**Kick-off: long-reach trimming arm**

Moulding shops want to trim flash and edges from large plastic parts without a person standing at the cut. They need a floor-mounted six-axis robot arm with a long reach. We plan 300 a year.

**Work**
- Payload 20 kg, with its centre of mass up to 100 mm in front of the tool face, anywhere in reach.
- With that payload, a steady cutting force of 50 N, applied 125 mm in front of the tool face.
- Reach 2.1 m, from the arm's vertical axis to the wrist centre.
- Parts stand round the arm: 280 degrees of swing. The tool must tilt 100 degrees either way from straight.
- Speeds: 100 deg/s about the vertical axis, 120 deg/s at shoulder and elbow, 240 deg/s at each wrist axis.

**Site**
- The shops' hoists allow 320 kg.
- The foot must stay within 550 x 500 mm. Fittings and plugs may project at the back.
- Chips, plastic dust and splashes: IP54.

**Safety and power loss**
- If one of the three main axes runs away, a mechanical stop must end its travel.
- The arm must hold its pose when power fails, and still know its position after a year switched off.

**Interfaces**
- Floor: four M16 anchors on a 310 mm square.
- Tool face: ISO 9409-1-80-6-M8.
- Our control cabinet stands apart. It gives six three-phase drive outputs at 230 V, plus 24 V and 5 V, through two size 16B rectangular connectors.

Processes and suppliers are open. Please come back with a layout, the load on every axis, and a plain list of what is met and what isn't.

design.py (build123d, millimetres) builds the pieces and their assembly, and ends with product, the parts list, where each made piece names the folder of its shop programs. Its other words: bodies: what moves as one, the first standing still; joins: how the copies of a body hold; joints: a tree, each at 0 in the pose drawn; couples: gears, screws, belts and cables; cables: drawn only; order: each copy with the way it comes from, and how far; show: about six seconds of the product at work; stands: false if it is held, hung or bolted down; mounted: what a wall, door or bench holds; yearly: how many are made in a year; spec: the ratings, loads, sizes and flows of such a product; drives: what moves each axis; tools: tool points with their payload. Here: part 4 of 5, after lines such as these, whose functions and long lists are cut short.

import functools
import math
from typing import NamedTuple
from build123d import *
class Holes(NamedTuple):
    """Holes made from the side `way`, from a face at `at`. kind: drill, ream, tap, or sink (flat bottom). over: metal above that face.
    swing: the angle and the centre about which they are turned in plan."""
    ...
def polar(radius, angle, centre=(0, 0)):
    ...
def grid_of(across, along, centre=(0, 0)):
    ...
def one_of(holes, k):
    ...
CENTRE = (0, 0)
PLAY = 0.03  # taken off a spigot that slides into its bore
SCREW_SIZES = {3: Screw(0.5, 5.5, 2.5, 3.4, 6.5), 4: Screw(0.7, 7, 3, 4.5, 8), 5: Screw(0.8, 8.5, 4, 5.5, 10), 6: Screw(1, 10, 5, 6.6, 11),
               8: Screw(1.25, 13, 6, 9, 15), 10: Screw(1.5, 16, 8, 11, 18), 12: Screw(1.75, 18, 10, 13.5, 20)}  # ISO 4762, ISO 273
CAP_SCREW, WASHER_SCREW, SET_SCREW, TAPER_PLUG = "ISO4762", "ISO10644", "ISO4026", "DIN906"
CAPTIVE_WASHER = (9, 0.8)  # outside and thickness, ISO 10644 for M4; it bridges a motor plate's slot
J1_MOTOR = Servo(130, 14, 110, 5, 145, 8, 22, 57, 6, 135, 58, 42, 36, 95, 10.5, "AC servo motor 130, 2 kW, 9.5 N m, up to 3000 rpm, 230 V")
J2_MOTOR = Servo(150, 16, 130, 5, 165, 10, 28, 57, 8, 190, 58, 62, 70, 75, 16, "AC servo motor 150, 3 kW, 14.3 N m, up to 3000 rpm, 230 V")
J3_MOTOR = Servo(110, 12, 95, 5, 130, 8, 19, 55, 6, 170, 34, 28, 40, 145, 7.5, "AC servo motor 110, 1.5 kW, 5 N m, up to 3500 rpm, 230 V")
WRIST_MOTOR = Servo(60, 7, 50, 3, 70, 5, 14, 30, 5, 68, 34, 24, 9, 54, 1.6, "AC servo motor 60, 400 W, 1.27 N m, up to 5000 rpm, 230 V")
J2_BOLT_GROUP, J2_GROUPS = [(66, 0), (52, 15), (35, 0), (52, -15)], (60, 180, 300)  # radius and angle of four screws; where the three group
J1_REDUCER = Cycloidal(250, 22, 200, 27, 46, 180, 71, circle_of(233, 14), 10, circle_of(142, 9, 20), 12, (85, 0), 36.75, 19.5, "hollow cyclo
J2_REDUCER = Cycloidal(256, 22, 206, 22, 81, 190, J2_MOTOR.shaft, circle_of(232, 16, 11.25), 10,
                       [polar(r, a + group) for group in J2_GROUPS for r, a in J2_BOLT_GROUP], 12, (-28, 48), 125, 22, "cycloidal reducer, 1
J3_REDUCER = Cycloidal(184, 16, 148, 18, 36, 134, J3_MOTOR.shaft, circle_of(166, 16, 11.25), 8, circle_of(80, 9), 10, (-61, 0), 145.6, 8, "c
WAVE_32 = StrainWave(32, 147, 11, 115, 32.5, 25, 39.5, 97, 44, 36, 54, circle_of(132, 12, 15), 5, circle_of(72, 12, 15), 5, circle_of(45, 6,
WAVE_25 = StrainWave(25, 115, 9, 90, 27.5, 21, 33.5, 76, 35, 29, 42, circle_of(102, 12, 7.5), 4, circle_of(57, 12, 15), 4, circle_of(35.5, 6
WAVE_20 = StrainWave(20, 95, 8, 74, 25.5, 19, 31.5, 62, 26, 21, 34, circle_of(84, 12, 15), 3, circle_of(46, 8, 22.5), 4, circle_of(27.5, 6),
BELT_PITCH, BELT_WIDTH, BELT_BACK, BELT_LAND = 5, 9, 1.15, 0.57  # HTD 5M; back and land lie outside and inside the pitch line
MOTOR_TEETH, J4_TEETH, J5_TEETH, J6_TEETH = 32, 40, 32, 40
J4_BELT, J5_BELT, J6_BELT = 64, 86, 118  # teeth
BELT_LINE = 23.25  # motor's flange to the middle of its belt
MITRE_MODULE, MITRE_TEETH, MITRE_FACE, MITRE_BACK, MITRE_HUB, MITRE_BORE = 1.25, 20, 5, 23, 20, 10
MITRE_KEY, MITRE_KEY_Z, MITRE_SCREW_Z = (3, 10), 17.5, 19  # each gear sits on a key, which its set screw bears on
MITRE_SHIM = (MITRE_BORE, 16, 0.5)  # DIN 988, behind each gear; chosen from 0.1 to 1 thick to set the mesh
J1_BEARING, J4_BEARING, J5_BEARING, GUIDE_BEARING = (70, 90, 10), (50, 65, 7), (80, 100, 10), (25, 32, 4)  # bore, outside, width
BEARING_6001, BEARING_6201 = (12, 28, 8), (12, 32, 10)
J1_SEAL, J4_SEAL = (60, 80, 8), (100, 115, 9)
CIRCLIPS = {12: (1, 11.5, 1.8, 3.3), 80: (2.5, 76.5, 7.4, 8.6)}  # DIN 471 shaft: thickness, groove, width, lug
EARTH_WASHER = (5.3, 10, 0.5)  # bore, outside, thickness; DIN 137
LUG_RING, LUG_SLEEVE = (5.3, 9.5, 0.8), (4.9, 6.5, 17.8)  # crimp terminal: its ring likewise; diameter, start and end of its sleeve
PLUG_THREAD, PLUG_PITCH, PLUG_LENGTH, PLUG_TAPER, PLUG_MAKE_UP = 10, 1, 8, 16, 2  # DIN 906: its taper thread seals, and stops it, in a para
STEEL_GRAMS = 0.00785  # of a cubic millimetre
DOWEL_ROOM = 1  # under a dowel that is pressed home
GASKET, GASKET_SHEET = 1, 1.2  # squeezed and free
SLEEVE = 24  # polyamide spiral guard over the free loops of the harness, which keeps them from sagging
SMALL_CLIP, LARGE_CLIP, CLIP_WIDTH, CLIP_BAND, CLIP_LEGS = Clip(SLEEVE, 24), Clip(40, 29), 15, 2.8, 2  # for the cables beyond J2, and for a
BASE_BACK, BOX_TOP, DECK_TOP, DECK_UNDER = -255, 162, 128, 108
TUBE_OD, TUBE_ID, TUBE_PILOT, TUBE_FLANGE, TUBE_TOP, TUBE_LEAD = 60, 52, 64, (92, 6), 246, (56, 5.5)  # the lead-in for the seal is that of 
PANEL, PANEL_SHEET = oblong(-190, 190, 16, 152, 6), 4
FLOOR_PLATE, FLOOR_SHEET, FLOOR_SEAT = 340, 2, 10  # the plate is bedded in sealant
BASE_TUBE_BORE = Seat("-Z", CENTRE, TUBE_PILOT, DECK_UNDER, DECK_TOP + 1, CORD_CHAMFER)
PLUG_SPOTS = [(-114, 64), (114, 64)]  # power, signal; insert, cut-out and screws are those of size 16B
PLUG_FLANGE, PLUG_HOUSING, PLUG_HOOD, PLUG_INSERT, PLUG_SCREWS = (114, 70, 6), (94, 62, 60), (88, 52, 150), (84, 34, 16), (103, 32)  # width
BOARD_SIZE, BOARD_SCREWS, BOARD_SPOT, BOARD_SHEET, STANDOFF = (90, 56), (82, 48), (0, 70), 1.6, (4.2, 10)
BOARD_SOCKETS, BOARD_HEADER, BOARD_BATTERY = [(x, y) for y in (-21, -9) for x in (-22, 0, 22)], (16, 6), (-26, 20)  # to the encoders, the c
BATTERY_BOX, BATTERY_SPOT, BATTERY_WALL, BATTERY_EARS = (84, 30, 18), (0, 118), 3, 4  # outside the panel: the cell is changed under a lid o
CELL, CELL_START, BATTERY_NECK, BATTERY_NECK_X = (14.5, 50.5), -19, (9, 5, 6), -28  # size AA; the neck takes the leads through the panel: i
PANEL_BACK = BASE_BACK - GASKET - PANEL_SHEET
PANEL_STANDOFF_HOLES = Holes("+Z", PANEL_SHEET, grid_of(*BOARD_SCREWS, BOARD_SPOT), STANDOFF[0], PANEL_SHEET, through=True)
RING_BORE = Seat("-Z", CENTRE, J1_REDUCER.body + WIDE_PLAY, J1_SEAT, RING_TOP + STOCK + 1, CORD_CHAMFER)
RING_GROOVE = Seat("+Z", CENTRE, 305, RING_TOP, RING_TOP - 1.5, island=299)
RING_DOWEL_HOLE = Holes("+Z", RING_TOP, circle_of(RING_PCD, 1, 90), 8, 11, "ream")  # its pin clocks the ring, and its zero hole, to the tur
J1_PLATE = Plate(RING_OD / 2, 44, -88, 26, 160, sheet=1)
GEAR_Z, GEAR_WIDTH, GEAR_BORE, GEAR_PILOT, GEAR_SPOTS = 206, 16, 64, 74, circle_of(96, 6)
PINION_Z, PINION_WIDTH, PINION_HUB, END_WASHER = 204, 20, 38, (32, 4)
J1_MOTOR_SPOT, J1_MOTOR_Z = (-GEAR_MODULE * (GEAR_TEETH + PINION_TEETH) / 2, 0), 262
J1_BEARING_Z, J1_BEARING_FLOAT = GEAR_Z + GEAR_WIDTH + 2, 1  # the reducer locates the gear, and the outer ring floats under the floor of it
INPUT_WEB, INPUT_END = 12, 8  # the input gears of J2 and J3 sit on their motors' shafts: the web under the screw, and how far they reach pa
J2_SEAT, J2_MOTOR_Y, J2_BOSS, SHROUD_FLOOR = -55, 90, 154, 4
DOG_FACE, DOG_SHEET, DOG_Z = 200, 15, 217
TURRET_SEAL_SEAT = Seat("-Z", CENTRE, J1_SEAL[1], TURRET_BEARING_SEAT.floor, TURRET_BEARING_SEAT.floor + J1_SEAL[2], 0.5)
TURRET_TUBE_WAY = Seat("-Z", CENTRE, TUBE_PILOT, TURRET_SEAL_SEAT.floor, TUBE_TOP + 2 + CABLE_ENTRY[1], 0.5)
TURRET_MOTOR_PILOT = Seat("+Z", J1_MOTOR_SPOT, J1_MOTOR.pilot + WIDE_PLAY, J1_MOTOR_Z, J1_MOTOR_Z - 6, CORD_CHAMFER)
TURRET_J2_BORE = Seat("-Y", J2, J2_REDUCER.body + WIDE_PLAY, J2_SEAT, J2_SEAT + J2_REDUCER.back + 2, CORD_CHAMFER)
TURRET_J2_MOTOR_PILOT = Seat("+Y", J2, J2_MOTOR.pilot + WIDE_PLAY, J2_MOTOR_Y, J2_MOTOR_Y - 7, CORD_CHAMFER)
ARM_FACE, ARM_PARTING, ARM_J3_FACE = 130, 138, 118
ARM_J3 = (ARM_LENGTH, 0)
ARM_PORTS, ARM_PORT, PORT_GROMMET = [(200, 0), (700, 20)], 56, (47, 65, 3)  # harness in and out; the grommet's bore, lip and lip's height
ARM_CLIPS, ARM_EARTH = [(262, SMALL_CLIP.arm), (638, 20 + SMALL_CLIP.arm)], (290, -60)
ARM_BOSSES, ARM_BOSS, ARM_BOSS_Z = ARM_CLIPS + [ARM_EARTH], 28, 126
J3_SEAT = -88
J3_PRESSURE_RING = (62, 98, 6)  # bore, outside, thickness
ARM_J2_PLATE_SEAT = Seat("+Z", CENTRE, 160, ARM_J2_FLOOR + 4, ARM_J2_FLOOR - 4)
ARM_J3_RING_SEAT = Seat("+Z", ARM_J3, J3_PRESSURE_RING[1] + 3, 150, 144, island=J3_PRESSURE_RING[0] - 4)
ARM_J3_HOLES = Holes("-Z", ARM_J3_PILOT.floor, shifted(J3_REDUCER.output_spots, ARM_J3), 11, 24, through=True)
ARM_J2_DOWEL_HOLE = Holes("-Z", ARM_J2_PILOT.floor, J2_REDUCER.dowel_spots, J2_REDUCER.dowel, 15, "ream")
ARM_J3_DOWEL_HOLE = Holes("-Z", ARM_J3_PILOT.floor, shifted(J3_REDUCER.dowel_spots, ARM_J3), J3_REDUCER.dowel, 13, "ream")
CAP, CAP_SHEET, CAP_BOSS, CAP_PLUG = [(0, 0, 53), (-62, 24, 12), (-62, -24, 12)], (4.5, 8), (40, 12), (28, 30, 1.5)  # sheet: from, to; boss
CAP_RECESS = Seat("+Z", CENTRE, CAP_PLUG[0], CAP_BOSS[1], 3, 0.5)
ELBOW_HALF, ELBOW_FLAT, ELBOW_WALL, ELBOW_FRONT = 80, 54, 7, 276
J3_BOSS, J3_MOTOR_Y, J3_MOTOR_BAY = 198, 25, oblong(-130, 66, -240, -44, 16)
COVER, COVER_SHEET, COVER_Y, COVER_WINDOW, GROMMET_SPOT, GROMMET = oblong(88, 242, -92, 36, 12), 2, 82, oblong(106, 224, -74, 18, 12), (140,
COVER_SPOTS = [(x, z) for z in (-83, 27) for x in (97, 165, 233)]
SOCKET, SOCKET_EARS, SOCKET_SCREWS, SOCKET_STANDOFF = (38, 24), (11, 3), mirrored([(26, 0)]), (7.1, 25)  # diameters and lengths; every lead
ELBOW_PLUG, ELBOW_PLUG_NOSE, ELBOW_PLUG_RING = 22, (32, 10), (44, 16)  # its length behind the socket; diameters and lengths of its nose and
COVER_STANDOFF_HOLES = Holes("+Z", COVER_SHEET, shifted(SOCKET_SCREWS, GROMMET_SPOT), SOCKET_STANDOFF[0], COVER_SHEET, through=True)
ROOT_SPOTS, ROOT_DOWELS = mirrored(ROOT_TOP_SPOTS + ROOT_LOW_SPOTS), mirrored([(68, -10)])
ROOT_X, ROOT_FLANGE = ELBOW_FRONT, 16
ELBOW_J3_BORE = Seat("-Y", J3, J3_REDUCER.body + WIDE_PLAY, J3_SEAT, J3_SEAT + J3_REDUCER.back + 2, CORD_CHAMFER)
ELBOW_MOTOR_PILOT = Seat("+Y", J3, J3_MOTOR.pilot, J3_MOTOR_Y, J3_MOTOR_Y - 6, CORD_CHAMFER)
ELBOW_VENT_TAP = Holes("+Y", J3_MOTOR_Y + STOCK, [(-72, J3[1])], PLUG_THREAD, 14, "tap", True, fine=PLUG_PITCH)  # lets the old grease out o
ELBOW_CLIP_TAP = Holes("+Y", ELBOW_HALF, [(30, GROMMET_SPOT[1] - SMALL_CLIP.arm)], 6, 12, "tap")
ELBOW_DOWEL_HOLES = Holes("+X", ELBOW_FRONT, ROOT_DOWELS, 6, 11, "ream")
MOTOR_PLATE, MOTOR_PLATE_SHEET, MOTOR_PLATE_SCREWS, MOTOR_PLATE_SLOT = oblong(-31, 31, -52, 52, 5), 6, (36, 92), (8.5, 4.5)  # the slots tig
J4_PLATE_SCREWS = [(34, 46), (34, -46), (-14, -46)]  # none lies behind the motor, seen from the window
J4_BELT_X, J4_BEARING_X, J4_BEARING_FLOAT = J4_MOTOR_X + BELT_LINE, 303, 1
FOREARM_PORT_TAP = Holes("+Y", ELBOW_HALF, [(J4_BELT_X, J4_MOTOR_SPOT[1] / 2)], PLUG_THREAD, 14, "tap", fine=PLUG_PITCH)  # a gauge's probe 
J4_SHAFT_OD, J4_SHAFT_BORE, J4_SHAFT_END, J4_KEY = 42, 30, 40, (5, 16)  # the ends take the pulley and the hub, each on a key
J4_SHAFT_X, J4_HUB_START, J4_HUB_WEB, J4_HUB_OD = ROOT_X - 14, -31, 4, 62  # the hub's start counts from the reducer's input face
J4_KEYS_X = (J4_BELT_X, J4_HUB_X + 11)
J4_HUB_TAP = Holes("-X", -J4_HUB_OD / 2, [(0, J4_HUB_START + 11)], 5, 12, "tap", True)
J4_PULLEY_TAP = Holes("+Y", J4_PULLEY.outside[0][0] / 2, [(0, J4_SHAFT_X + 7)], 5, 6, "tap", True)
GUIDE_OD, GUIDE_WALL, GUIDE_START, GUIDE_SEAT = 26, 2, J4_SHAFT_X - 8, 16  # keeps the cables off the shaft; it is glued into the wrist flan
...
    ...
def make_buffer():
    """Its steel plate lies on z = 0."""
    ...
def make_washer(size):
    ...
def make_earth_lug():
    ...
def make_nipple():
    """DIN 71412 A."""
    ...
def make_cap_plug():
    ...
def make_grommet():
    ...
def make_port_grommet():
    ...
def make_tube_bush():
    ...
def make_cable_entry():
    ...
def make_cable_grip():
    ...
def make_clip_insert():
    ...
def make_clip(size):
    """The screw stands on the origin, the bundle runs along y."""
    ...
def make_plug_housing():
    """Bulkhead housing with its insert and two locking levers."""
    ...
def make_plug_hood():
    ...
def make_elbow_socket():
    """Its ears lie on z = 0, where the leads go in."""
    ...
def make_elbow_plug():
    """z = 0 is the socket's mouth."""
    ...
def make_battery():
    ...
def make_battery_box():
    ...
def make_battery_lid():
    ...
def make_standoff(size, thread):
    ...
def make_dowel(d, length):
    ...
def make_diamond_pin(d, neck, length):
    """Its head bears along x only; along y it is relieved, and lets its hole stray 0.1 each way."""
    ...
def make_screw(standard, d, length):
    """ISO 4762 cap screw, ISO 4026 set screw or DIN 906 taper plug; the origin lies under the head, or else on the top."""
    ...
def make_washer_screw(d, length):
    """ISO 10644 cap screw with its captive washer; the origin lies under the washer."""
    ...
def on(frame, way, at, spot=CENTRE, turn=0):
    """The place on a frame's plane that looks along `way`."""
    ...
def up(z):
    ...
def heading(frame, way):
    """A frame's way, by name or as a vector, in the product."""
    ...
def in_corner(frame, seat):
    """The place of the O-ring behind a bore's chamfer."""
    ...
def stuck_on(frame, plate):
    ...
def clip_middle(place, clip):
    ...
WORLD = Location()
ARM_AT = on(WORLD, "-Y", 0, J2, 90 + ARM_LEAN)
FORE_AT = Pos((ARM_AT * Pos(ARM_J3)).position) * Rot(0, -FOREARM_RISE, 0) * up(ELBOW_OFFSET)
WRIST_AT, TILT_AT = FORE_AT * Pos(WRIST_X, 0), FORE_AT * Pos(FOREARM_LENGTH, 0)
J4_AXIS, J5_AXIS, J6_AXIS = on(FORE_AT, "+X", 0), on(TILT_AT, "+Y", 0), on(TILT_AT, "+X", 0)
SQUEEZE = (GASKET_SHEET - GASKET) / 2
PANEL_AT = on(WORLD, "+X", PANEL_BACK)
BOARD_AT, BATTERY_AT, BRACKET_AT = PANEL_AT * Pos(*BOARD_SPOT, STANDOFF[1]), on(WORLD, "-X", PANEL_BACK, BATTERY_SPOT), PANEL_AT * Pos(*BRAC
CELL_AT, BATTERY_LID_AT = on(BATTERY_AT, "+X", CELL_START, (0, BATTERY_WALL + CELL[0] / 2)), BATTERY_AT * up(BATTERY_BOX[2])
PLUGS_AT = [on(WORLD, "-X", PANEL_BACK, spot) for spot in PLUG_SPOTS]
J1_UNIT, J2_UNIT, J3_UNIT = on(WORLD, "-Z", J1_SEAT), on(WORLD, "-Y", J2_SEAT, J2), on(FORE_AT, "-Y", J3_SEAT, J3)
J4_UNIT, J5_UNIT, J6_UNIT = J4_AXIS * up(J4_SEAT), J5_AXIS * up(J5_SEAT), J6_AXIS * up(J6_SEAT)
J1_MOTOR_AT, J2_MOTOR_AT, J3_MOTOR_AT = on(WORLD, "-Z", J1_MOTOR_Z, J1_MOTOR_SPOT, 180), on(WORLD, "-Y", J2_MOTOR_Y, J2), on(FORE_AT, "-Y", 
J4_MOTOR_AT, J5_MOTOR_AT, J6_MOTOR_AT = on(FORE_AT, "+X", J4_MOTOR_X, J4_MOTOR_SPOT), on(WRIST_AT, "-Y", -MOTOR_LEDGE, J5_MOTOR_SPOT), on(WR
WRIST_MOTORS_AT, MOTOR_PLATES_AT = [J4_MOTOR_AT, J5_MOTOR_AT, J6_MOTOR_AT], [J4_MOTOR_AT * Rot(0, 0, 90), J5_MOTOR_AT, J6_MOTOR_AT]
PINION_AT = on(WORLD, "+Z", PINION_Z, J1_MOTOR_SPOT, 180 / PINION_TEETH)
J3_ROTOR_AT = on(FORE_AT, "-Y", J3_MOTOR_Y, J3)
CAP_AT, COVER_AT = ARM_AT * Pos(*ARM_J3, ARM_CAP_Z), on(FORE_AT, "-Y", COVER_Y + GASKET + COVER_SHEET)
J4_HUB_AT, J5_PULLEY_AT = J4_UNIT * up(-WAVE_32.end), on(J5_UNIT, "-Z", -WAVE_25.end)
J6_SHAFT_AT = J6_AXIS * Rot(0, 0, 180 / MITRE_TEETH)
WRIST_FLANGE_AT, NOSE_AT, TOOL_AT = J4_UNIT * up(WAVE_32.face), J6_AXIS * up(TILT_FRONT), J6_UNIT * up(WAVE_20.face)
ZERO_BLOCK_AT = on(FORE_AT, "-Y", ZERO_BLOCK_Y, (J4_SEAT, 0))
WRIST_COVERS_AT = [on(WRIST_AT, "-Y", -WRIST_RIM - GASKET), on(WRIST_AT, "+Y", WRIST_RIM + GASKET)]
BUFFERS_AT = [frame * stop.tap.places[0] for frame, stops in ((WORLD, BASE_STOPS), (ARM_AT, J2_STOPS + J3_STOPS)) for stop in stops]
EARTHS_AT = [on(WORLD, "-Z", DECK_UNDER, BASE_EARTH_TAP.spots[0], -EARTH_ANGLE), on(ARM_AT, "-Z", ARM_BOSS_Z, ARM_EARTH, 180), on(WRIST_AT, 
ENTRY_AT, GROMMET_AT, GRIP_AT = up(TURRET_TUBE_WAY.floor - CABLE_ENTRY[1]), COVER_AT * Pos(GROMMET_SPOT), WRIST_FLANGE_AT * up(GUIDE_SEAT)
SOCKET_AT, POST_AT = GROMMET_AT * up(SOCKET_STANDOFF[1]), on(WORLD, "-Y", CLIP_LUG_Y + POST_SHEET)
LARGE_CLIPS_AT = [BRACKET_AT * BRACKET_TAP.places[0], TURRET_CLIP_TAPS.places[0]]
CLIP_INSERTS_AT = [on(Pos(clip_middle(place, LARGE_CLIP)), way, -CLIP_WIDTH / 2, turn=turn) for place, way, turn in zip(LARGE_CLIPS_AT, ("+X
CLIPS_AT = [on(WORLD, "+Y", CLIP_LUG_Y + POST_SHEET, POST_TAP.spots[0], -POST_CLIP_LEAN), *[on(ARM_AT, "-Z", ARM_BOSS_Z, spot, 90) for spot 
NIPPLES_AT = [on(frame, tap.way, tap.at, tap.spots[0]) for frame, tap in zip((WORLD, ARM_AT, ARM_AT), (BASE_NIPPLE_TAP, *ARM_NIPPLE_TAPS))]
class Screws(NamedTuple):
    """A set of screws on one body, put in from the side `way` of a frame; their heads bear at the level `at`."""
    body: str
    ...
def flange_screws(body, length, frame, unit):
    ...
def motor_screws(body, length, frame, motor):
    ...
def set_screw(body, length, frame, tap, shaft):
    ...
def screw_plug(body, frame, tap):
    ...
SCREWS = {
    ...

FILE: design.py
    "Arm earth screw": Screws("upper arm", 5, 8, EARTHS_AT[1], "+Z", LUG_RING[2] + EARTH_WASHER[2]),
    "Arm clip screw": Screws("upper arm", 6, 12, ARM_AT, "-Z", ARM_BOSS_Z - CLIP_LEGS, ARM_CLIPS),
    "J3 output screw": Screws("upper arm", 10, 40, ARM_AT, "+Z", ARM_J3_RING_SEAT.floor + J3_PRESSURE_RING[2], ARM_J3_HOLES.spots),
    "Cap screw": Screws("upper arm", 8, 16, CAP_AT, "+Z", CAP_RECESS.floor),
    "J3 case screw": flange_screws("forearm", 30, J3_UNIT, J3_REDUCER),
    "J3 motor screw": motor_screws("forearm", 25, J3_MOTOR_AT, J3_MOTOR),
    "J3 gear screw": Screws("J3 rotor", 6, 25, J3_ROTOR_AT, "+Z", J3_MOTOR.reach + INPUT_WEB),
    "J3 grease plug": screw_plug("forearm", FORE_AT, ELBOW_VENT_TAP),
    "Elbow clip screw": Screws("forearm", 6, 12, CLIPS_AT[3], "+Z", CLIP_LEGS),
    "Elbow cover screw": Screws("forearm", 4, 10, COVER_AT, "-Z", 0, COVER_SPOTS),
    "Socket screw": Screws("forearm", 4, 10, SOCKET_AT, "+Z", SOCKET_EARS[1], SOCKET_SCREWS),
    "Forearm screw": Screws("forearm", 8, 30, FORE_AT, "+X", ROOT_X + ROOT_FLANGE, ROOT_SPOTS),
    "Belt port plug": screw_plug("forearm", FORE_AT, FOREARM_PORT_TAP),
    "J4 case screw": Screws("forearm", WAVE_32.case_screw, 40, J4_UNIT, "+Z", J4_RING_END - J4_RING_SINKS.depth, WAVE_32.case_spots),
    "Zero block screw": Screws("forearm", 4, 16, ZERO_BLOCK_AT, "+Z", ZERO_BLOCK_SHEET, ZERO_BLOCK_SCREWS),
    "Roll hub screw": Screws("J4 shaft", WAVE_32.input_screw, 8, J4_HUB_AT, "-Z", -J4_HUB_WEB, WAVE_32.input_spots),
    "Roll hub set screw": set_screw("J4 shaft", 10, J4_HUB_AT, J4_HUB_TAP, J4_SHAFT_END - PLAY),
    "J4 pulley set screw": set_screw("J4 shaft", 5, J4_AXIS, J4_PULLEY_TAP, J4_SHAFT_END - PLAY),
    "J4 output screw": Screws("wrist", WAVE_32.output_screw, 20, WRIST_FLANGE_AT, "+Z", WRIST_FLANGE_FLOOR - WRIST_FLANGE_SINKS.depth, WAVE_32.output_spots),
    "Wrist screw": Screws("wrist", 6, 25, WRIST_AT, "+X", WRIST_SCREW_X, WRIST_SPOTS),
    "Wrist earth screw": Screws("wrist", 5, 8, EARTHS_AT[2], "+Z", LUG_RING[2] + EARTH_WASHER[2]),
    "J5 case screw": Screws("wrist", WAVE_25.case_screw, 30, J5_UNIT, "-Z", COVER_RING_END + COVER_RING_SINKS.depth, WAVE_25.case_spots),
    "Near cover screw": Screws("wrist", 4, 12, WRIST_COVERS_AT[0], "+Z", COVER_SINKS.at, WRIST_COVER_SPOTS),
    "Far cover screw": Screws("wrist", 4, 12, WRIST_COVERS_AT[1], "+Z", COVER_SINKS.at, WRIST_COVER_SPOTS),
    "Near port screw": Screws("wrist", 4, 6, WRIST_COVERS_AT[0], "+Z", COVER_PORT_SEAT, COVER_PORTS),
    "Far port screw": Screws("wrist", 4, 6, WRIST_COVERS_AT[1], "+Z", COVER_PORT_SEAT, COVER_PORTS),
    "J5 pulley screw": Screws("J5 input", 3, 6, J5_PULLEY_AT, "+Z", J5_PULLEY_TO - J5_PULLEY_SINKS.depth, WAVE_25.input_spots),
    "J5 output screw": Screws("tilt", 4, 14, J5_AXIS, "+Z", TILT_FLOOR + J5_PRESSURE_RING[2], WAVE_25.output_spots),
    "Trunnion screw": Screws("tilt", 3, 35, J5_AXIS, "+Z", TRUNNION_SEAT, TRUNNION_SPOTS),
    "Mitre grease plug": screw_plug("tilt", TILT_AT, TILT_PLUG_TAP),
    "Nose screw": Screws("tilt", 4, 16, NOSE_AT, "+Z", NOSE_FLANGE, NOSE_SPOTS),
    "J6 case screw": flange_screws("tilt", 16, J6_UNIT, WAVE_20),
    "Cross gear set screw": set_screw("cross shaft", 4, J5_AXIS, MITRE_TAP, OVER_MITRE_KEY),
    "J6 gear set screw": set_screw("J6 shaft", 4, J6_SHAFT_AT, MITRE_TAP, OVER_MITRE_KEY),
    "J6 shaft screw": Screws("J6 shaft", 3, 8, J6_SHAFT_AT, "-Z", J6_INPUT - J6_SHAFT_WEB, WAVE_20.input_spots),
    "J6 output screw": Screws("flange", 4, 10, TOOL_AT, "+Z", TOOL_FLOOR - TOOL_SINKS.depth, WAVE_20.output_spots),
}
for axis, link, motor_at, plate_at in zip(("J4", "J5", "J6"), ("forearm", "wrist", "wrist"), WRIST_MOTORS_AT, MOTOR_PLATES_AT):
    SCREWS[f"{axis} motor screw"] = motor_screws(link, 12, motor_at, WRIST_MOTOR)
    SCREWS[f"{axis} plate screw"] = Screws(link, 4, 14, plate_at, *(("-Z", 0, J4_PLATE_SCREWS) if axis == "J4" else ("+Z", MOTOR_PLATE_SHEET, grid_of(*MOTOR_PLATE_SCREWS))), WASHER_SCREW)
    SCREWS[f"{axis} motor set screw"] = set_screw(f"{axis} rotor", 6, motor_at, PULLEY_TAP, WRIST_MOTOR.shaft)


def screwed(name):
    screws = SCREWS[name]
    piece = make_washer_screw(screws.d, screws.length) if screws.standard == WASHER_SCREW else make_screw(screws.standard, screws.d, screws.length)
    return [on(screws.frame, screws.way, screws.at, spot) * piece for spot in screws.spots]


class Dowels(NamedTuple):
    """A set of dowels, pressed into the holes of a piece that lies in a frame; they slide into the next piece.
    A diamond pin only clocks the two pieces; it is turned so that it is relieved toward the pilot or the round dowel that centres them."""
    body: str
    piece: str
    frame: Location
    holes: Holes
    length: int
    diamond: bool = False
    turn: float = 0

    @property
    def pin(self):
        return make_diamond_pin(self.holes.d, self.holes.depth - DOWEL_ROOM, self.length) if self.diamond else make_dowel(self.holes.d, self.length)


DOWELS = {
    "Ring dowel": Dowels("turret", "Turret ring", WORLD, RING_DOWEL_HOLE, 20, diamond=True),
    "J2 dowel": Dowels("upper arm", "Upper arm", ARM_AT, ARM_J2_DOWEL_HOLE, 24, diamond=True),
    "J3 dowel": Dowels("upper arm", "Upper arm", ARM_AT, ARM_J3_DOWEL_HOLE, 20, diamond=True),
    "Forearm dowel": Dowels("forearm", "Elbow housing", FORE_AT, one_of(ELBOW_DOWEL_HOLES, 0), 20),
    "Forearm diamond pin": Dowels("forearm", "Elbow housing", FORE_AT, one_of(ELBOW_DOWEL_HOLES, 1), 20, diamond=True, turn=90),
    "Zero block dowel": Dowels("forearm", "Forearm", FORE_AT, one_of(FOREARM_ZERO_DOWEL_HOLES, 0), 16),
    "Zero block diamond pin": Dowels("forearm", "Forearm", FORE_AT, one_of(FOREARM_ZERO_DOWEL_HOLES, 1), 16, diamond=True, turn=45),
    "Wrist dowel": Dowels("wrist", "Wrist flange", WRIST_FLANGE_AT, WRIST_FLANGE_DOWEL_HOLE, 16),
    "Nose dowel": Dowels("tilt", "Tilt housing", TILT_AT, TILT_DOWEL_HOLE, 12),
}


def dowelled(name):
    dowels = DOWELS[name]
    return [dowels.frame * place * up(DOWEL_ROOM - dowels.holes.depth) * Rot(Z=dowels.turn) * dowels.pin for place in dowels.holes.places]


# ---------------------------------------------------------------- the harness

FRAMES = {"base": WORLD, "turret": WORLD, "upper arm": ARM_AT, "forearm": FORE_AT, "wrist": WRIST_AT}
LANE, ASIDE, TURN = 8, 5, 38  # radius on which seven cables lie round the thickest; how far they move over for those of J1 and J2; radius of the turns in the arm's ports
INSERT_SPREAD = 1.12  # the rubber in the large clips keeps the cables apart


def xyz(vector):
    return [round(value, 4) for value in vector]


def point(body, at, way, frame=None):
    frame = frame or FRAMES[body]
    return [body, xyz((frame * Pos(at)).position), xyz(heading(frame, way).normalized())]


def in_lane(stations, lane):
    """The points of the cable that keeps to one lane of a bundle; a station may end with the bundle's spread."""
    points, before, side = [], Vector(1, 0, 0), Vector(0, *lane)
    for body, at, way, *spread in stations:
        _, middle, along = point(body, at, way)
        along = Vector(along)
        if before.cross(along).length > 1e-3:
            side = side.rotate(Axis((0, 0, 0), before.cross(along)), before.get_angle(along))
        points.append([body, xyz(Vector(middle) + side * (spread[0] if spread else 1)), xyz(along)])
        before = along
    return points


def plugged(body, place, terminal):
    """A cable's end in a motor's plug."""
    return point(body, terminal, (-terminal[0], 0, 0), place)


def cable(d, finish, *runs):
    return {"d": d, "finish": finish, "through": [station for run in runs for station in run]}


def from_power(k):
    """The six power cables leave the connector's insert in two rows."""
    return [point("base", (PANEL_BACK + PLUG_INSERT[2], PLUG_SPOTS[0][0] + 33 - 12 * (k // 2), PLUG_SPOTS[0][1] + 14 * (k % 2) - 7), "+X")]


def from_board(k):
    return [point("base", (*BOARD_SOCKETS[k], BOARD_SHEET), "+Z", BOARD_AT)]


CLIP_Z = ARM_BOSS_Z - SMALL_CLIP.height
BASE_CLIP, LOW_TURRET_CLIP = [clip_middle(place, LARGE_CLIP) - (0, ASIDE, 0) for place in LARGE_CLIPS_AT]
(LOW_CLIP, LOW_Y), (HIGH_CLIP, HIGH_Y) = [(x, y - SMALL_CLIP.arm) for x, y in ARM_CLIPS]
(LOW_PORT, _), (HIGH_PORT, _) = ARM_PORTS
ELBOW_CLIP = Vector(ELBOW_CLIP_TAP.spots[0][0], ELBOW_HALF + SMALL_CLIP.height, GROMMET_SPOT[1])


def clamped(body, middle, way, *spread):
    """A bundle's way into a clip and out of it."""
    return [(body, tuple(Vector(middle) + Vector(WAYS.get(way, way)) * side * CLIP_WIDTH / 2), way, *spread) for side in (-1, 1)]


# One turn of slack lies in the base, behind the clip: it takes up the twist of J1, and lets the panel come off
BASE_LOOP = [("base", (0, -115, 50), "+X"), ("base", (115, 0, 50), "+Y"), ("base", (0, 125, 50), "-X"), ("base", (-125, 60, 50), "-Y"), ("base", (-55, -ASIDE, 45), "+X")]
IN_BASE_CLIP = clamped("base", BASE_CLIP, "+X", INSERT_SPREAD)
TO_ENTRY = IN_BASE_CLIP + BASE_LOOP + [("base", (0, -ASIDE, DECK_UNDER - 8), "+Z"), ("turret", (0, -ASIDE, TUBE_TOP - 10), "+Z", 1.3), ("turret", (0, -ASIDE, TURRET_TUBE_WAY.floor), "+Z", 1.3)]
THROUGH_J1 = TO_ENTRY + clamped("turret", LOW_TURRET_CLIP, "+Z", INSERT_SPREAD)
# The shoulder's loop is 880 long: with the arm level it still bends no tighter than R 80, and stays 90 clear of the turret's crown
J2_LOOP = (clamped("turret", clip_middle(CLIPS_AT[0], SMALL_CLIP), tuple(-heading(CLIPS_AT[0], "+Y")))
           + [("upper arm", (340, 50, -66), (0.8, 0.35, -0.4)), ("upper arm", (466, 112, -106), (0.9, 0.45, 0)), ("upper arm", (578, 145, -38), (0.4, -0.1, 0.9)), ("upper arm", (550, 92, 82), (-0.7, -0.5, 0.55)),
              ("upper arm", (425, 28, CLIP_Z), (-1, -0.35, 0))] + clamped("upper arm", (LOW_CLIP, LOW_Y, CLIP_Z), "-X"))
UP_THE_ARM = [("upper arm", (LOW_PORT + TURN - 4, LOW_Y, CLIP_Z), "-X"), ("upper arm", (LOW_PORT - 4, LOW_Y, CLIP_Z + TURN), "+Z"), ("upper arm", (LOW_PORT + TURN - 4, LOW_Y, CLIP_Z + 2 * TURN), "+X"),
              ("upper arm", (HIGH_PORT - TURN + 4, HIGH_Y, CLIP_Z + 2 * TURN), "+X"), ("upper arm", (HIGH_PORT + 4, HIGH_Y, CLIP_Z + TURN), "-Z"), ("upper arm", (HIGH_PORT - TURN + 4, HIGH_Y, CLIP_Z), "-X")]
J3_LOOP = (clamped("upper arm", (HIGH_CLIP, HIGH_Y, CLIP_Z), "-X") + [("upper arm", (550, 58, 25), (0, 0.3, -1)), ("upper arm", (635, 82, -75), (1, 0.1, -0.45)), ("forearm", (-102, 125, -85), (0.3, -0.1, 1))]
           + clamped("forearm", ELBOW_CLIP, "+X"))
TO_ARM = THROUGH_J1 + J2_LOOP
TO_ELBOW = TO_ARM + UP_THE_ARM + J3_LOOP
INTO_ELBOW = TO_ELBOW + [("forearm", (GROMMET_SPOT[0] - 36, 126, GROMMET_SPOT[1]), "+X"), ("forearm", (GROMMET_SPOT[0], 90, GROMMET_SPOT[1]), "-Y", 1.2), ("forearm", (GROMMET_SPOT[0], 78, GROMMET_SPOT[1]), "-Y", 1.2)]
TO_SOCKET, FROM_PLUG = [INTO_ELBOW + [("forearm", tuple((FORE_AT.inverse() * SOCKET_AT * up(z)).position), "-Y", 1.2)] for z in (0, SOCKET[1] + ELBOW_PLUG)]
# Slack behind the plug lets the elbow's cover come off, and the plug be drawn out
ELBOW_SLACK = [("forearm", (GROMMET_SPOT[0], -16, -6), "-Y"), ("forearm", (GROMMET_SPOT[0] + 38, -54, 0), "+X"), ("forearm", (GROMMET_SPOT[0] + 73, -27, 0), (0.3, 1, 0)), ("forearm", (GUIDE_START - 6, 0, 0), "+X", 0.9)]
TO_WRIST = FROM_PLUG + ELBOW_SLACK + [("forearm", (GUIDE_START, 0, 0), "+X", 0.9), ("wrist", (-16, 0, 0), "+X", 0.9), ("wrist", (-5, 0, 0), "+X", 0.9)]
LANES = {"J1 power": (15.5, 5.6), "J2 power": (15.5, -5.6), "J1 encoder": (7.4, 11.9), "J2 encoder": (7.4, -11.9), "J3 power": CENTRE, "arm earth": polar(10.1, 225), "wrist earth": polar(6.4, 225),
         **{name: polar(LANE, angle) for name, angle in (("J5 power", 0), ("J3 encoder", 45), ("J6 encoder", 90), ("J4 power", 135), ("J6 power", 180), ("J5 encoder", 270), ("J4 encoder", 315))}}
CABLE_SIZES = {name: {"J1 power": 10, "J2 power": 10, "J3 power": 9}.get(name, 6 if "power" in name else 5 if "encoder" in name else 3.6) for name in LANES}


def passing(stations, *axes):
    """Where the cables of these axes, or all, pass the last station."""
    return [(in_lane(stations, lane)[-1], CABLE_SIZES[name]) for name, lane in LANES.items() if not axes or name.split()[0] in axes]


THROUGH_CLIP, THROUGH_ENTRY = passing(IN_BASE_CLIP), passing(TO_ENTRY)
THROUGH_GROMMET, THROUGH_GRIP = passing(INTO_ELBOW, "J4", "J5", "J6", "wrist"), passing(TO_WRIST, "J5", "J6", "wrist")
POWER, SIGNAL, EARTH = "black rubber", "#2a2c2e plastic", "#7fb800 plastic"


def lead(name, start, stations, *end, skip=0):
    return cable(CABLE_SIZES[name], POWER if "power" in name else SIGNAL if "encoder" in name else EARTH, start, in_lane(stations, LANES[name])[skip:], end)


def parted_lead(name, start, stations, *end):
    """The two cables of a lead that parts at the elbow's socket."""
    return [lead(name, start, TO_SOCKET), lead(name, [], stations, *end, skip=len(INTO_ELBOW))]

def from_earth(side):
    return [point("base", (PANEL_BACK + PLUG_INSERT[2], PLUG_SPOTS[0][0] - 33, PLUG_SPOTS[0][1] + 7 * side), "+X")]


def lugged(body, place):
    return point(body, (LUG_SLEEVE[2], 0, LUG_SLEEVE[0] / 2), (-1, 0, -0.25), place)


CABLES = [
    lead("J1 power", from_power(0), THROUGH_J1, point("turret", (-2, 74, 392), (0, 1, 0.15)), point("turret", (-36, 106, 380), (-0.9, -0.15, -0.45)), plugged("turret", J1_MOTOR_AT, power_terminal(J1_MOTOR, -1))),
    lead("J2 power", from_power(1), THROUGH_J1, point("turret", (6, 125, 445), (0.2, 0.8, 0.6)), plugged("turret", J2_MOTOR_AT, power_terminal(J2_MOTOR, -1))),
    lead("J3 power", from_power(2), TO_ELBOW, point("forearm", (80, 130, -55), (0, 0.4, -1)), point("forearm", (72, 165, -140), (-0.2, 0.2, -1)), plugged("forearm", J3_MOTOR_AT, power_terminal(J3_MOTOR, -1))),
    *parted_lead("J4 power", from_power(3), FROM_PLUG, point("forearm", (136, -26, -12), (0.25, -1, -0.4)), point("forearm", (184, -56, -31), (1, 0, -0.15)), plugged("forearm", J4_MOTOR_AT, power_terminal(WRIST_MOTOR, -1))),
    *parted_lead("J5 power", from_power(4), TO_WRIST, point("wrist", (46, 2, 37), "+X"), plugged("wrist", J5_MOTOR_AT, power_terminal(WRIST_MOTOR, -1))),
    *parted_lead("J6 power", from_power(5), TO_WRIST, point("wrist", (45, 3, -35), "+X"), plugged("wrist", J6_MOTOR_AT, power_terminal(WRIST_MOTOR, -1))),
    lead("J1 encoder", from_board(0), THROUGH_J1, point("turret", (-40, 52, 420), (-0.3, 0, 1)), point("turret", (-53, -14, 474), (0, -1, 0.1)), plugged("turret", J1_MOTOR_AT, encoder_terminal(J1_MOTOR, -1))),
    lead("J2 encoder", from_board(1), THROUGH_J1, point("turret", (12, 70, 380), "+Y"), point("turret", (14, 200, 320), (0, 1, -0.2)), point("turret", (30, 310, 305), (0.2, 1, 0)),
         plugged("turret", J2_MOTOR_AT, encoder_terminal(J2_MOTOR, -1))),
    lead("J3 encoder", from_board(2), TO_ELBOW, point("forearm", (68, 150, -28), (0, 1, -0.3)), point("forearm", (48, 222, -56), (-0.5, 1, -0.2)), plugged("forearm", J3_MOTOR_AT, encoder_terminal(J3_MOTOR, -1))),
    *parted_lead("J4 encoder", from_board(3), FROM_PLUG, point("forearm", (130, -18, -22), (0, -1, -0.4)), point("forearm", (142, -48, -66), (0.2, 0, -1)),
                 plugged("forearm", J4_MOTOR_AT, encoder_terminal(WRIST_MOTOR, -1))),
    *parted_lead("J5 encoder", from_board(4), TO_WRIST, point("wrist", (46, 10, -44), "+X"), point("wrist", (98, 27, -42), (1, 0.9, 0.15)), plugged("wrist", J5_MOTOR_AT, encoder_terminal(WRIST_MOTOR, -1))),
    *parted_lead("J6 encoder", from_board(5), TO_WRIST, point("wrist", (46, -9, 42), "+X"), point("wrist", (86, -12, 41), "+X"), point("wrist", (108, -35, 36), (0, -1, -0.2)),
                 plugged("wrist", J6_MOTOR_AT, encoder_terminal(WRIST_MOTOR, 1))),
    lead("arm earth", from_earth(0), TO_ARM, point("upper arm", (232, -32, 114), "-Y"), lugged("upper arm", EARTHS_AT[1])),
    *parted_lead("wrist earth", from_earth(-1), TO_WRIST, point("wrist", (33, -26, 14), (0.1, -1, 0.4)), point("wrist", (52, -61, 33), (1, -0.1, 0.4)), lugged("wrist", EARTHS_AT[2])),
    cable(CABLE_SIZES["arm earth"], EARTH, from_earth(1), [point("base", (-208, -116, 86), (0.4, 1, 0.1)), point("base", (-200, 20, 87), (0.5, 1, 0)), point("base", (-135, 10, 92), (0.1, -1, 0.1)), lugged("base", EARTHS_AT[0])]),
    *[cable(SLEEVE, "black plastic", in_lane(loop, CENTRE)) for loop in (J2_LOOP, J3_LOOP)],  # spiral guards, held by the clips at their ends
    cable(8, SIGNAL, [point("base", (PANEL_BACK + PLUG_INSERT[2], PLUG_SPOTS[1][0] - 20, PLUG_SPOTS[1][1]), "+X"), point("base", (-205, 56, 71), (0, -1, 0.2)), point("base", (*BOARD_HEADER, BOARD_SHEET), "-Z", BOARD_AT)]),
    *[cable(1.5, colour, [point("base", (pole, 0, 0), "-Z", CELL_AT), *[point("base", (BATTERY_NECK_X, pole, z), "-Z", BATTERY_AT) for z in (BATTERY_WALL - 1, -BATTERY_NECK[2] - 8)],
                          point("base", (BOARD_BATTERY[0] + pole, BOARD_BATTERY[1], BOARD_SHEET), "-Z", BOARD_AT)]) for colour, pole in (("red plastic", -1.25), ("black plastic", 1.25))],
]


if __name__ == "__main__":
    assembly = Compound(children=[
        WORLD * make_base(),  # Base-1
        up(FLOOR_SEAT - FLOOR_SHEET) * make_floor_plate(),  # Floor plate-1
        PANEL_AT * make_connector_panel(),  # Connector panel-1
        PANEL_AT * up(PANEL_SHEET - SQUEEZE) * make_panel_gasket(),  # Panel gasket-1
        PLUGS_AT[0] * make_plug_housing(),  # Power connector-1
        PLUGS_AT[0] * make_plug_hood(),  # Power connector hood-1
        PLUGS_AT[1] * make_plug_housing(),  # Signal connector-1
        PLUGS_AT[1] * make_plug_hood(),  # Signal connector hood-1
        *[PANEL_AT * Pos(spot) * make_standoff(STANDOFF, 3) for spot in PANEL_STANDOFF_HOLES.spots],  # Standoff
        BOARD_AT * make_encoder_board(),  # Encoder board-1
        BATTERY_AT * make_battery_box(),  # Battery box-1
        CELL_AT * make_battery(),  # Battery-1
        BATTERY_LID_AT * make_battery_lid(),  # Battery lid-1
        up(DECK_UNDER) * make_cable_tube(),  # Cable tube-1
        in_corner(WORLD, BASE_TUBE_BORE) * make_o_ring(TUBE_PILOT),  # Tube O-ring-1
        up(DECK_UNDER - TUBE_FLANGE[1]) * make_tube_bush(),  # Tube bush-1
        BRACKET_AT * make_harness_bracket(),  # Harness bracket-1
        *[place * make_earth_lug() for place in EARTHS_AT],  # Earth lug
        *[place * up(LUG_RING[2]) * make_washer(EARTH_WASHER) for place in EARTHS_AT],  # Earth washer
        *[place * make_buffer() for place in BUFFERS_AT],  # Buffer
        *[place * make_nipple() for place in NIPPLES_AT],  # Grease nipple
        *[place * make_clip(SMALL_CLIP) for place in CLIPS_AT],  # Harness clip
        *[place * make_clip(LARGE_CLIP) for place in LARGE_CLIPS_AT],  # Large harness clip
        *[place * make_clip_insert() for place in CLIP_INSERTS_AT],  # Clip insert

        J1_UNIT * make_cycloidal_case(J1_REDUCER),  # J1 reducer case-1
        J1_UNIT * make_cycloidal_output(J1_REDUCER),  # J1 reducer output-1
        J1_UNIT * make_j1_input(),  # J1 reducer input-1
        in_corner(WORLD, RING_BORE) * make_o_ring(J1_REDUCER.body),  # J1 O-ring-1
        WORLD * make_turret_ring(),  # Turret ring-1
        up((RING_GROOVE.top + RING_GROOVE.floor) / 2) * make_o_ring(RING_GROOVE.island + 1),  # Ring O-ring-1
        stuck_on(WORLD, J1_PLATE) * make_direction_plate(),  # Direction plate-1
        WORLD * make_turret(),  # Turret-1
        up(GEAR_Z) * make_centre_gear(),  # Centre gear-1
        up(J1_BEARING_Z) * make_inner_ring(J1_BEARING),  # Gear bearing inner ring-1
        up(J1_BEARING_Z) * make_outer_ring(J1_BEARING),  # Gear bearing outer ring-1
        on(WORLD, "-Z", TURRET_SEAL_SEAT.floor) * make_lip_seal(J1_SEAL),  # Tube seal-1
        ENTRY_AT * make_cable_entry(),  # Cable entry-1
        PINION_AT * make_pinion(),  # Pinion-1
        PINION_AT * up(-END_WASHER[1]) * make_end_washer(),  # End washer-1
        J1_MOTOR_AT * make_servo_stator(J1_MOTOR),  # J1 motor stator-1
        on(PINION_AT, "-Z", J1_MOTOR_Z - PINION_Z) * make_servo_rotor(J1_MOTOR),  # J1 motor rotor-1
        J1_MOTOR_AT * make_servo_brake(J1_MOTOR),  # J1 motor brake-1
        J1_MOTOR_AT * make_servo_encoder(J1_MOTOR),  # J1 motor encoder-1
        in_corner(WORLD, TURRET_MOTOR_PILOT) * make_o_ring(J1_MOTOR.pilot),  # J1 motor O-ring-1
        on(WORLD, "+X", DOG_FACE) * make_stop_dog(),  # Stop dog-1
        POST_AT * make_harness_post(),  # Harness post-1

        J2_UNIT * make_cycloidal_case(J2_REDUCER),  # J2 reducer case-1
        ARM_AT * up(-J2_SEAT) * make_cycloidal_output(J2_REDUCER),  # J2 reducer output-1
        J2_MOTOR_AT * make_input_gear(J2_REDUCER, J2_MOTOR, J2_MOTOR_Y - J2_SEAT),  # J2 reducer input-1
        in_corner(WORLD, TURRET_J2_BORE) * make_o_ring(J2_REDUCER.body),  # J2 O-ring-1
        in_corner(WORLD, TURRET_J2_MOTOR_PILOT) * make_o_ring(J2_MOTOR.pilot),  # J2 motor O-ring-1
        J2_MOTOR_AT * make_servo_stator(J2_MOTOR),  # J2 motor stator-1
        J2_MOTOR_AT * make_servo_rotor(J2_MOTOR),  # J2 motor rotor-1
        J2_MOTOR_AT * make_servo_brake(J2_MOTOR),  # J2 motor brake-1
        J2_MOTOR_AT * make_servo_encoder(J2_MOTOR),  # J2 motor encoder-1
        ARM_AT * make_upper_arm(),  # Upper arm-1
        *[ARM_AT * Pos(*spot, ARM_FACE) * make_port_grommet() for spot in ARM_PORTS],  # Port grommet
        *[ARM_AT * up(ARM_J2_PLATE_SEAT.floor) * Rot(0, 0, group) * make_j2_pressure_plate() for group in J2_GROUPS],  # J2 pressure plate
        ARM_AT * Pos(*ARM_J3, ARM_J3_RING_SEAT.floor) * make_j3_pressure_ring(),  # J3 pressure ring-1
        CAP_AT * make_elbow_cap(),  # Elbow cap-1
        CAP_AT * up(CAP_BOSS[1]) * make_cap_plug(),  # Cap plug-1

        J3_UNIT * make_cycloidal_case(J3_REDUCER),  # J3 reducer case-1
        ARM_AT * Pos(*ARM_J3, -J3_SEAT) * make_cycloidal_output(J3_REDUCER),  # J3 reducer output-1
        J3_ROTOR_AT * make_input_gear(J3_REDUCER, J3_MOTOR, J3_MOTOR_Y - J3_SEAT),  # J3 reducer input-1
        in_corner(FORE_AT, ELBOW_J3_BORE) * make_o_ring(J3_REDUCER.body),  # J3 O-ring-1
        J3_MOTOR_AT * make_servo_stator(J3_MOTOR),  # J3 motor stator-1
        J3_ROTOR_AT * make_servo_rotor(J3_MOTOR),  # J3 motor rotor-1
        J3_MOTOR_AT * make_servo_brake(J3_MOTOR),  # J3 motor brake-1
        J3_MOTOR_AT * make_servo_encoder(J3_MOTOR),  # J3 motor encoder-1
        in_corner(FORE_AT, ELBOW_MOTOR_PILOT) * make_o_ring(J3_MOTOR.pilot),  # J3 motor O-ring-1
        FORE_AT * make_elbow_housing(),  # Elbow housing-1
        COVER_AT * make_elbow_cover(),  # Elbow cover-1
        COVER_AT * up(COVER_SHEET - SQUEEZE) * make_elbow_gasket(),  # Elbow gasket-1
        GROMMET_AT * make_grommet(),  # Grommet-1
        *[COVER_AT * Pos(spot) * make_standoff(SOCKET_STANDOFF, 4) for spot in COVER_STANDOFF_HOLES.spots],  # Socket standoff
        SOCKET_AT * make_elbow_socket(),  # Elbow socket-1
        SOCKET_AT * up(SOCKET[1]) * make_elbow_plug(),  # Elbow plug-1

        *[place * make_servo_stator(WRIST_MOTOR) for place in WRIST_MOTORS_AT],  # Wrist motor stator
        *[place * make_servo_rotor(WRIST_MOTOR) for place in WRIST_MOTORS_AT],  # Wrist motor rotor
        *[place * make_servo_brake(WRIST_MOTOR) for place in WRIST_MOTORS_AT],  # Wrist motor brake
        *[place * make_servo_encoder(WRIST_MOTOR) for place in WRIST_MOTORS_AT],  # Wrist motor encoder
        *[place * make_motor_pulley() for place in WRIST_MOTORS_AT],  # Motor pulley
        MOTOR_PLATES_AT[0] * make_j4_motor_plate(),  # J4 motor plate-1
        *[place * make_motor_plate() for place in MOTOR_PLATES_AT[1:]],  # Motor plate
        MOTOR_PLATES_AT[0] * up(BELT_LINE) * make_belt(J4_BELT, J4_TEETH),  # J4 belt-1
        MOTOR_PLATES_AT[1] * up(BELT_LINE) * make_belt(J5_BELT, J5_TEETH),  # J5 belt-1
        MOTOR_PLATES_AT[2] * up(BELT_LINE) * make_belt(J6_BELT, J6_TEETH),  # J6 belt-1

        FORE_AT * make_forearm(),  # Forearm-1
        J4_AXIS * up(J4_BEARING_X) * make_inner_ring(J4_BEARING),  # Roll bearing inner ring-1
        J4_AXIS * up(J4_BEARING_X) * make_outer_ring(J4_BEARING),  # Roll bearing outer ring-1
        J4_AXIS * make_j4_pulley(),  # J4 pulley-1
        J4_AXIS * make_roll_shaft(),  # Roll shaft-1
        *[J4_AXIS * up(x) * make_key(J4_SHAFT_END, J4_KEY) for x in J4_KEYS_X],  # Roll key
        J4_AXIS * up(J4_SHAFT_X) * make_inner_ring(GUIDE_BEARING),  # Guide bearing inner ring-1
        J4_AXIS * up(J4_SHAFT_X) * make_outer_ring(GUIDE_BEARING),  # Guide bearing outer ring-1
        J4_HUB_AT * make_roll_hub(),  # Roll hub-1
        J4_UNIT * make_wave_case(WAVE_32),  # J4 reducer case-1
        J4_UNIT * make_wave_output(WAVE_32),  # J4 reducer output-1
        J4_UNIT * make_wave_input(WAVE_32),  # J4 reducer input-1
        J4_UNIT * make_forearm_ring(),  # Forearm ring-1
        stuck_on(J4_UNIT, J4_PLATE) * make_j4_direction_plate(),  # J4 direction plate-1
        on(J4_UNIT, "-Z", J4_SEAL_Z + J4_SEAL[2]) * make_lip_seal(J4_SEAL),  # Roll seal-1
        ZERO_BLOCK_AT * make_zero_block(),  # Zero block-1
        WRIST_FLANGE_AT * make_wrist_flange(),  # Wrist flange-1
        J4_AXIS * up(GUIDE_START) * make_guide_tube(),  # Guide tube-1
        GRIP_AT * make_cable_grip(),  # Cable grip-1

        WRIST_AT * make_wrist_housing(),  # Wrist housing-1
        *[place * make_wrist_cover() for place in WRIST_COVERS_AT],  # Wrist cover
        *[place * up(-GASKET - SQUEEZE) * make_wrist_gasket() for place in WRIST_COVERS_AT],  # Wrist gasket
        J5_UNIT * make_wave_case(WAVE_25),  # J5 reducer case-1
        J5_UNIT * make_wave_output(WAVE_25),  # J5 reducer output-1
        J5_UNIT * make_wave_input(WAVE_25),  # J5 reducer input-1
        J5_UNIT * make_cover_ring(),  # Cover ring-1
        J5_PULLEY_AT * make_j5_pulley(),  # J5 pulley-1
        J5_AXIS * up(J5_FACE) * make_dust_disc(),  # Dust disc-1
        TILT_AT * make_tilt_housing(),  # Tilt housing-1
        J5_AXIS * up(TILT_FLOOR) * make_j5_pressure_ring(),  # J5 pressure ring-1
        J5_AXIS * make_trunnion(),  # Trunnion-1
        J5_AXIS * up(J5_BEARING_Y) * make_inner_ring(J5_BEARING),  # Trunnion bearing inner ring-1
        J5_AXIS * up(J5_BEARING_Y) * make_outer_ring(J5_BEARING),  # Trunnion bearing outer ring-1
        J5_AXIS * up(J5_CIRCLIP_Y) * make_circlip(J5_BEARING[0]),  # Trunnion circlip-1

        J5_AXIS * make_cross_shaft(),  # Cross shaft-1
        *[J5_AXIS * up(y) * make_inner_ring(BEARING_6001) for y in CROSS_BEARINGS_Y],  # Cross bearing inner ring
        *[J5_AXIS * up(y) * make_outer_ring(BEARING_6001) for y in CROSS_BEARINGS_Y],  # Cross bearing outer ring
        J5_AXIS * up(CROSS_KEY_Y) * make_key(BEARING_6001[0], CROSS_KEY),  # Key-1
        J5_AXIS * make_j6_pulley(),  # J6 pulley-1
        *[place * make_circlip(BEARING_6001[0]) for place in (J5_AXIS * up(CROSS_CIRCLIP_Y), J6_SHAFT_AT * up(J6_BEARING_X - CIRCLIPS[12][0]))],  # Shaft circlip
        *[place * make_mitre_gear() for place in (J5_AXIS, J6_SHAFT_AT)],  # Mitre gear
        *[place * up(MITRE_BACK) * make_washer(MITRE_SHIM) for place in (J5_AXIS, J6_SHAFT_AT)],  # Mitre shim
        *[place * up(MITRE_KEY_Z) * make_key(MITRE_BORE, MITRE_KEY) for place in (J5_AXIS, J6_SHAFT_AT)],  # Mitre key
        J6_SHAFT_AT * make_j6_shaft(),  # J6 shaft-1
        J6_AXIS * up(J6_BEARING_X) * make_inner_ring(BEARING_6201),  # J6 bearing inner ring-1
        J6_AXIS * up(J6_BEARING_X) * make_outer_ring(BEARING_6201),  # J6 bearing outer ring-1
        NOSE_AT * make_nose(),  # Nose-1
        stuck_on(NOSE_AT, J6_PLATE) * make_j6_direction_plate(),  # J6 direction plate-1
        J6_UNIT * make_wave_case(WAVE_20),  # J6 reducer case-1
        J6_UNIT * make_wave_output(WAVE_20),  # J6 reducer output-1
        J6_SHAFT_AT * up(J6_SEAT) * make_wave_input(WAVE_20),  # J6 reducer input-1
        TOOL_AT * make_tool_flange(),  # Tool flange-1

        *dowelled("Ring dowel"),  # Ring dowel
        *dowelled("J2 dowel"),  # J2 dowel
        *dowelled("J3 dowel"),  # J3 dowel
        *dowelled("Forearm dowel"),  # Forearm dowel
        *dowelled("Forearm diamond pin"),  # Forearm diamond pin
        *dowelled("Zero block dowel"),  # Zero block dowel
        *dowelled("Zero block diamond pin"),  # Zero block diamond pin
        *dowelled("Wrist dowel"),  # Wrist dowel
        *dowelled("Nose dowel"),  # Nose dowel
        *screwed("Floor screw"),  # Floor screw
        *screwed("Panel screw"),  # Panel screw
        *screwed("Connector screw"),  # Connector screw
        *screwed("Board screw"),  # Board screw
        *screwed("Battery screw"),  # Battery screw
        *screwed("Battery lid screw"),  # Battery lid screw
        *screwed("Tube screw"),  # Tube screw
        *screwed("Bracket screw"),  # Bracket screw
        *screwed("Base clip screw"),  # Base clip screw
        *screwed("Earth screw"),  # Earth screw
        *screwed("J1 output screw"),  # J1 output screw
        *screwed("J1 case screw"),  # J1 case screw
        *screwed("Ring screw"),  # Ring screw
        *screwed("Gear screw"),  # Gear screw
        *screwed("Pinion screw"),  # Pinion screw
        *screwed("J1 motor screw"),  # J1 motor screw
        *screwed("J1 grease plug"),  # J1 grease plug
        *screwed("J2 grease plug"),  # J2 grease plug
        *screwed("Dog screw"),  # Dog screw
        *screwed("Turret clip screw"),  # Turret clip screw
        *screwed("Post screw"),  # Post screw
        *screwed("Post clip screw"),  # Post clip screw
        *screwed("J2 case screw"),  # J2 case screw
        *screwed("J2 motor screw"),  # J2 motor screw
        *screwed("J2 gear screw"),  # J2 gear screw
        *screwed("J2 output screw"),  # J2 output screw
        *screwed("Arm earth screw"),  # Arm earth screw
        *screwed("Arm clip screw"),  # Arm clip screw
        *screwed("J3 output screw"),  # J3 output screw
        *screwed("Cap screw"),  # Cap screw
        *screwed("J3 case screw"),  # J3 case screw
        *screwed("J3 motor screw"),  # J3 motor screw
        *screwed("J3 gear screw"),  # J3 gear screw
        *screwed("J3 grease plug"),  # J3 grease plug
        *screwed("Elbow clip screw"),  # Elbow clip screw
        *screwed("Elbow cover screw"),  # Elbow cover screw
        *screwed("Socket screw"),  # Socket screw
        *screwed("Forearm screw"),  # Forearm screw
        *screwed("Belt port plug"),  # Belt port plug
        *screwed("J4 case screw"),  # J4 case screw
        *screwed("Zero block screw"),  # Zero block screw
        *screwed("Roll hub screw"),  # Roll hub screw
        *screwed("Roll hub set screw"),  # Roll hub set screw
        *screwed("J4 pulley set screw"),  # J4 pulley set screw
        *screwed("J4 output screw"),  # J4 output screw
        *screwed("Wrist screw"),  # Wrist screw
        *screwed("Wrist earth screw"),  # Wrist earth screw
        *screwed("J5 case screw"),  # J5 case screw
        *screwed("Near cover screw"),  # Near cover screw
        *screwed("Far cover screw"),  # Far cover screw
        *screwed("Near port screw"),  # Near port screw
        *screwed("Far port screw"),  # Far port screw
        *screwed("J5 pulley screw"),  # J5 pulley screw
        *screwed("J5 output screw"),  # J5 output screw
        *screwed("Trunnion screw"),  # Trunnion screw
        *screwed("Mitre grease plug"),  # Mitre grease plug
        *screwed("Nose screw"),  # Nose screw
        *screwed("J6 case screw"),  # J6 case screw
        *screwed("Cross gear set screw"),  # Cross gear set screw
        *screwed("J6 gear set screw"),  # J6 gear set screw
        *screwed("J6 shaft screw"),  # J6 shaft screw
        *screwed("J6 output screw"),  # J6 output screw
        *screwed("J4 motor screw"),  # J4 motor screw
        *screwed("J4 plate screw"),  # J4 plate screw
        *screwed("J4 motor set screw"),  # J4 motor set screw
        *screwed("J5 motor screw"),  # J5 motor screw
        *screwed("J5 plate screw"),  # J5 plate screw
        *screwed("J5 motor set screw"),  # J5 motor set screw
        *screwed("J6 motor screw"),  # J6 motor screw
        *screwed("J6 plate screw"),  # J6 plate screw
        *screwed("J6 motor set screw"),  # J6 motor set screw
    ])


# ---------------------------------------------------------------- the product

GREY, BLACK = "#b2b4b2 paint", "#1d2021 paint"


def first(*names):
    """Copies by their names; a name without a number is its first copy."""
    return [name if name.rpartition("-")[2].isdigit() else f"{name}-1" for name in names]

def copies(name, count=None):
    return [f"{name}-{k + 1}" for k in range(count or len((SCREWS[name] if name in SCREWS else DOWELS[name].holes).spots))]


def made(material, finish):
    return lambda name: {"folder": name.lower().replace(" ", "_"), "material": material, "finish": finish}


def bought(name, material, finish, grams, *taps, **words):
    threads = [{"male": False, "d": tap.d, "pitch": tap.pitch, "from": xyz(place.position), "to": xyz((place * up(-tap.depth)).position)} for tap in taps for place in tap.places]
    return {"bought": name, "material": material, "finish": finish, "grams": round(grams, 1), **({"threads": threads} if threads else {}), **words}


def servo_pieces(title, motor):
    seal = "" if motor is WRIST_MOTOR else "oil seal, "  # the shafts of J1 to J3 stand in their reducers' grease
    name, grams = f"{motor.rating}, with {seal}24 V brake and absolute encoder", 1000 * motor.kg
    return {f"{title} stator": bought(name, "aluminium", BLACK, 0.6 * grams), f"{title} rotor": bought(name, "steel", "bright steel", 0.22 * grams, shaft_tap(motor)),
            f"{title} brake": bought(name, "steel", BLACK, 0.14 * grams), f"{title} encoder": bought(name, "aluminium", BLACK, 0.04 * grams)}


def cycloidal_pieces(axis, unit, *input_taps):
    name, grams = f"{unit.rating}, {unit.ratio:g} to 1", 1000 * unit.kg
    return {f"{axis} reducer case": bought(name, "alloy steel", "blackened steel", 0.35 * grams), f"{axis} reducer output": bought(name, "alloy steel", "blackened steel", 0.625 * grams, cycloidal_taps(unit)),
            f"{axis} reducer input": bought(name, "alloy steel", "bright steel", 0.025 * grams, *input_taps)}


def wave_pieces(axis, unit, ratio, torque, series="standard"):
    name = f"strain wave reducer size {unit.size}, {series} series, with hollow shaft and crossed roller bearing, {ratio} to 1, {torque} N m"
    return {f"{axis} reducer case": bought(name, "alloy steel", "blackened steel", unit.grams[0]), f"{axis} reducer output": bought(name, "bearing steel", "bright steel", unit.grams[1], wave_output_taps(unit)),
            f"{axis} reducer input": bought(name, "alloy steel", "bright steel", unit.grams[2], wave_input_taps(unit))}


def bearing_pieces(title, number, size, grams, suffix="2RS"):
    name = "ball bearing {}-{}, {} x {} x {}".format(number, suffix, *size)
    return {f"{title} {ring} ring": bought(name, "bearing steel", "ground steel", share * grams) for ring, share in (("inner", 0.65), ("outer", 0.35))}


def stud(d, pitch, length):
    return [{"male": True, "d": d, "pitch": pitch, "from": [0, 0, 0], "to": [0, 0, -length]}]


def fastener(screws):
    if screws.standard == WASHER_SCREW:
        name = "socket cap screw M{} x {}, class 10.9, with captive washer {} x {}, ISO 10644".format(screws.d, screws.length, *CAPTIVE_WASHER)
        return bought(name, "alloy steel", "blackened steel", make_washer_screw(screws.d, screws.length).volume * STEEL_GRAMS,
                      threads=stud(screws.d, SCREW_SIZES[screws.d].pitch, screws.length - CAPTIVE_WASHER[1]))
    if screws.standard != TAPER_PLUG:
        return {"bought": f"{screws.standard} M{screws.d}x{screws.length}", "finish": "blackened steel"}
    return bought(f"taper screw plug {TAPER_PLUG} M{PLUG_THREAD}x{PLUG_PITCH}, steel, hexagon socket 5", "mild steel S235", "blackened steel", 3.9,
                  threads=[{**stud(PLUG_THREAD, PLUG_PITCH, PLUG_LENGTH)[0], "taper": f"1:{PLUG_TAPER}"}])


def dowel_piece(dowels):
    d = dowels.holes.d
    if not dowels.diamond:
        return {"bought": f"ISO2338 {d}x{dowels.length}"}
    return bought(f"diamond locating pin {d} x {dowels.length}, hardened and ground, with a collar, shank p6, head {d - PLAY:g}", "hardened steel", "ground steel", round(dowels.pin.volume * STEEL_GRAMS, 1))


def connector_pieces(title, name):
    return {title: bought(name, "aluminium", "#a4a7a6 paint", 330), f"{title} hood": bought(name, "aluminium", "#a4a7a6 paint", 290)}


def belt_piece(teeth):
    return bought(f"timing belt round-tooth 5 mm, {BELT_WIDTH} wide, endless, {teeth * BELT_PITCH} long, {teeth} teeth", "rubber", "black rubber", 0.153 * teeth, flexible=True)


def seal_piece(size, grams):
    return bought("rotary shaft seal {} x {} x {}, type A, nbr".format(*size), "rubber", "black rubber", grams)
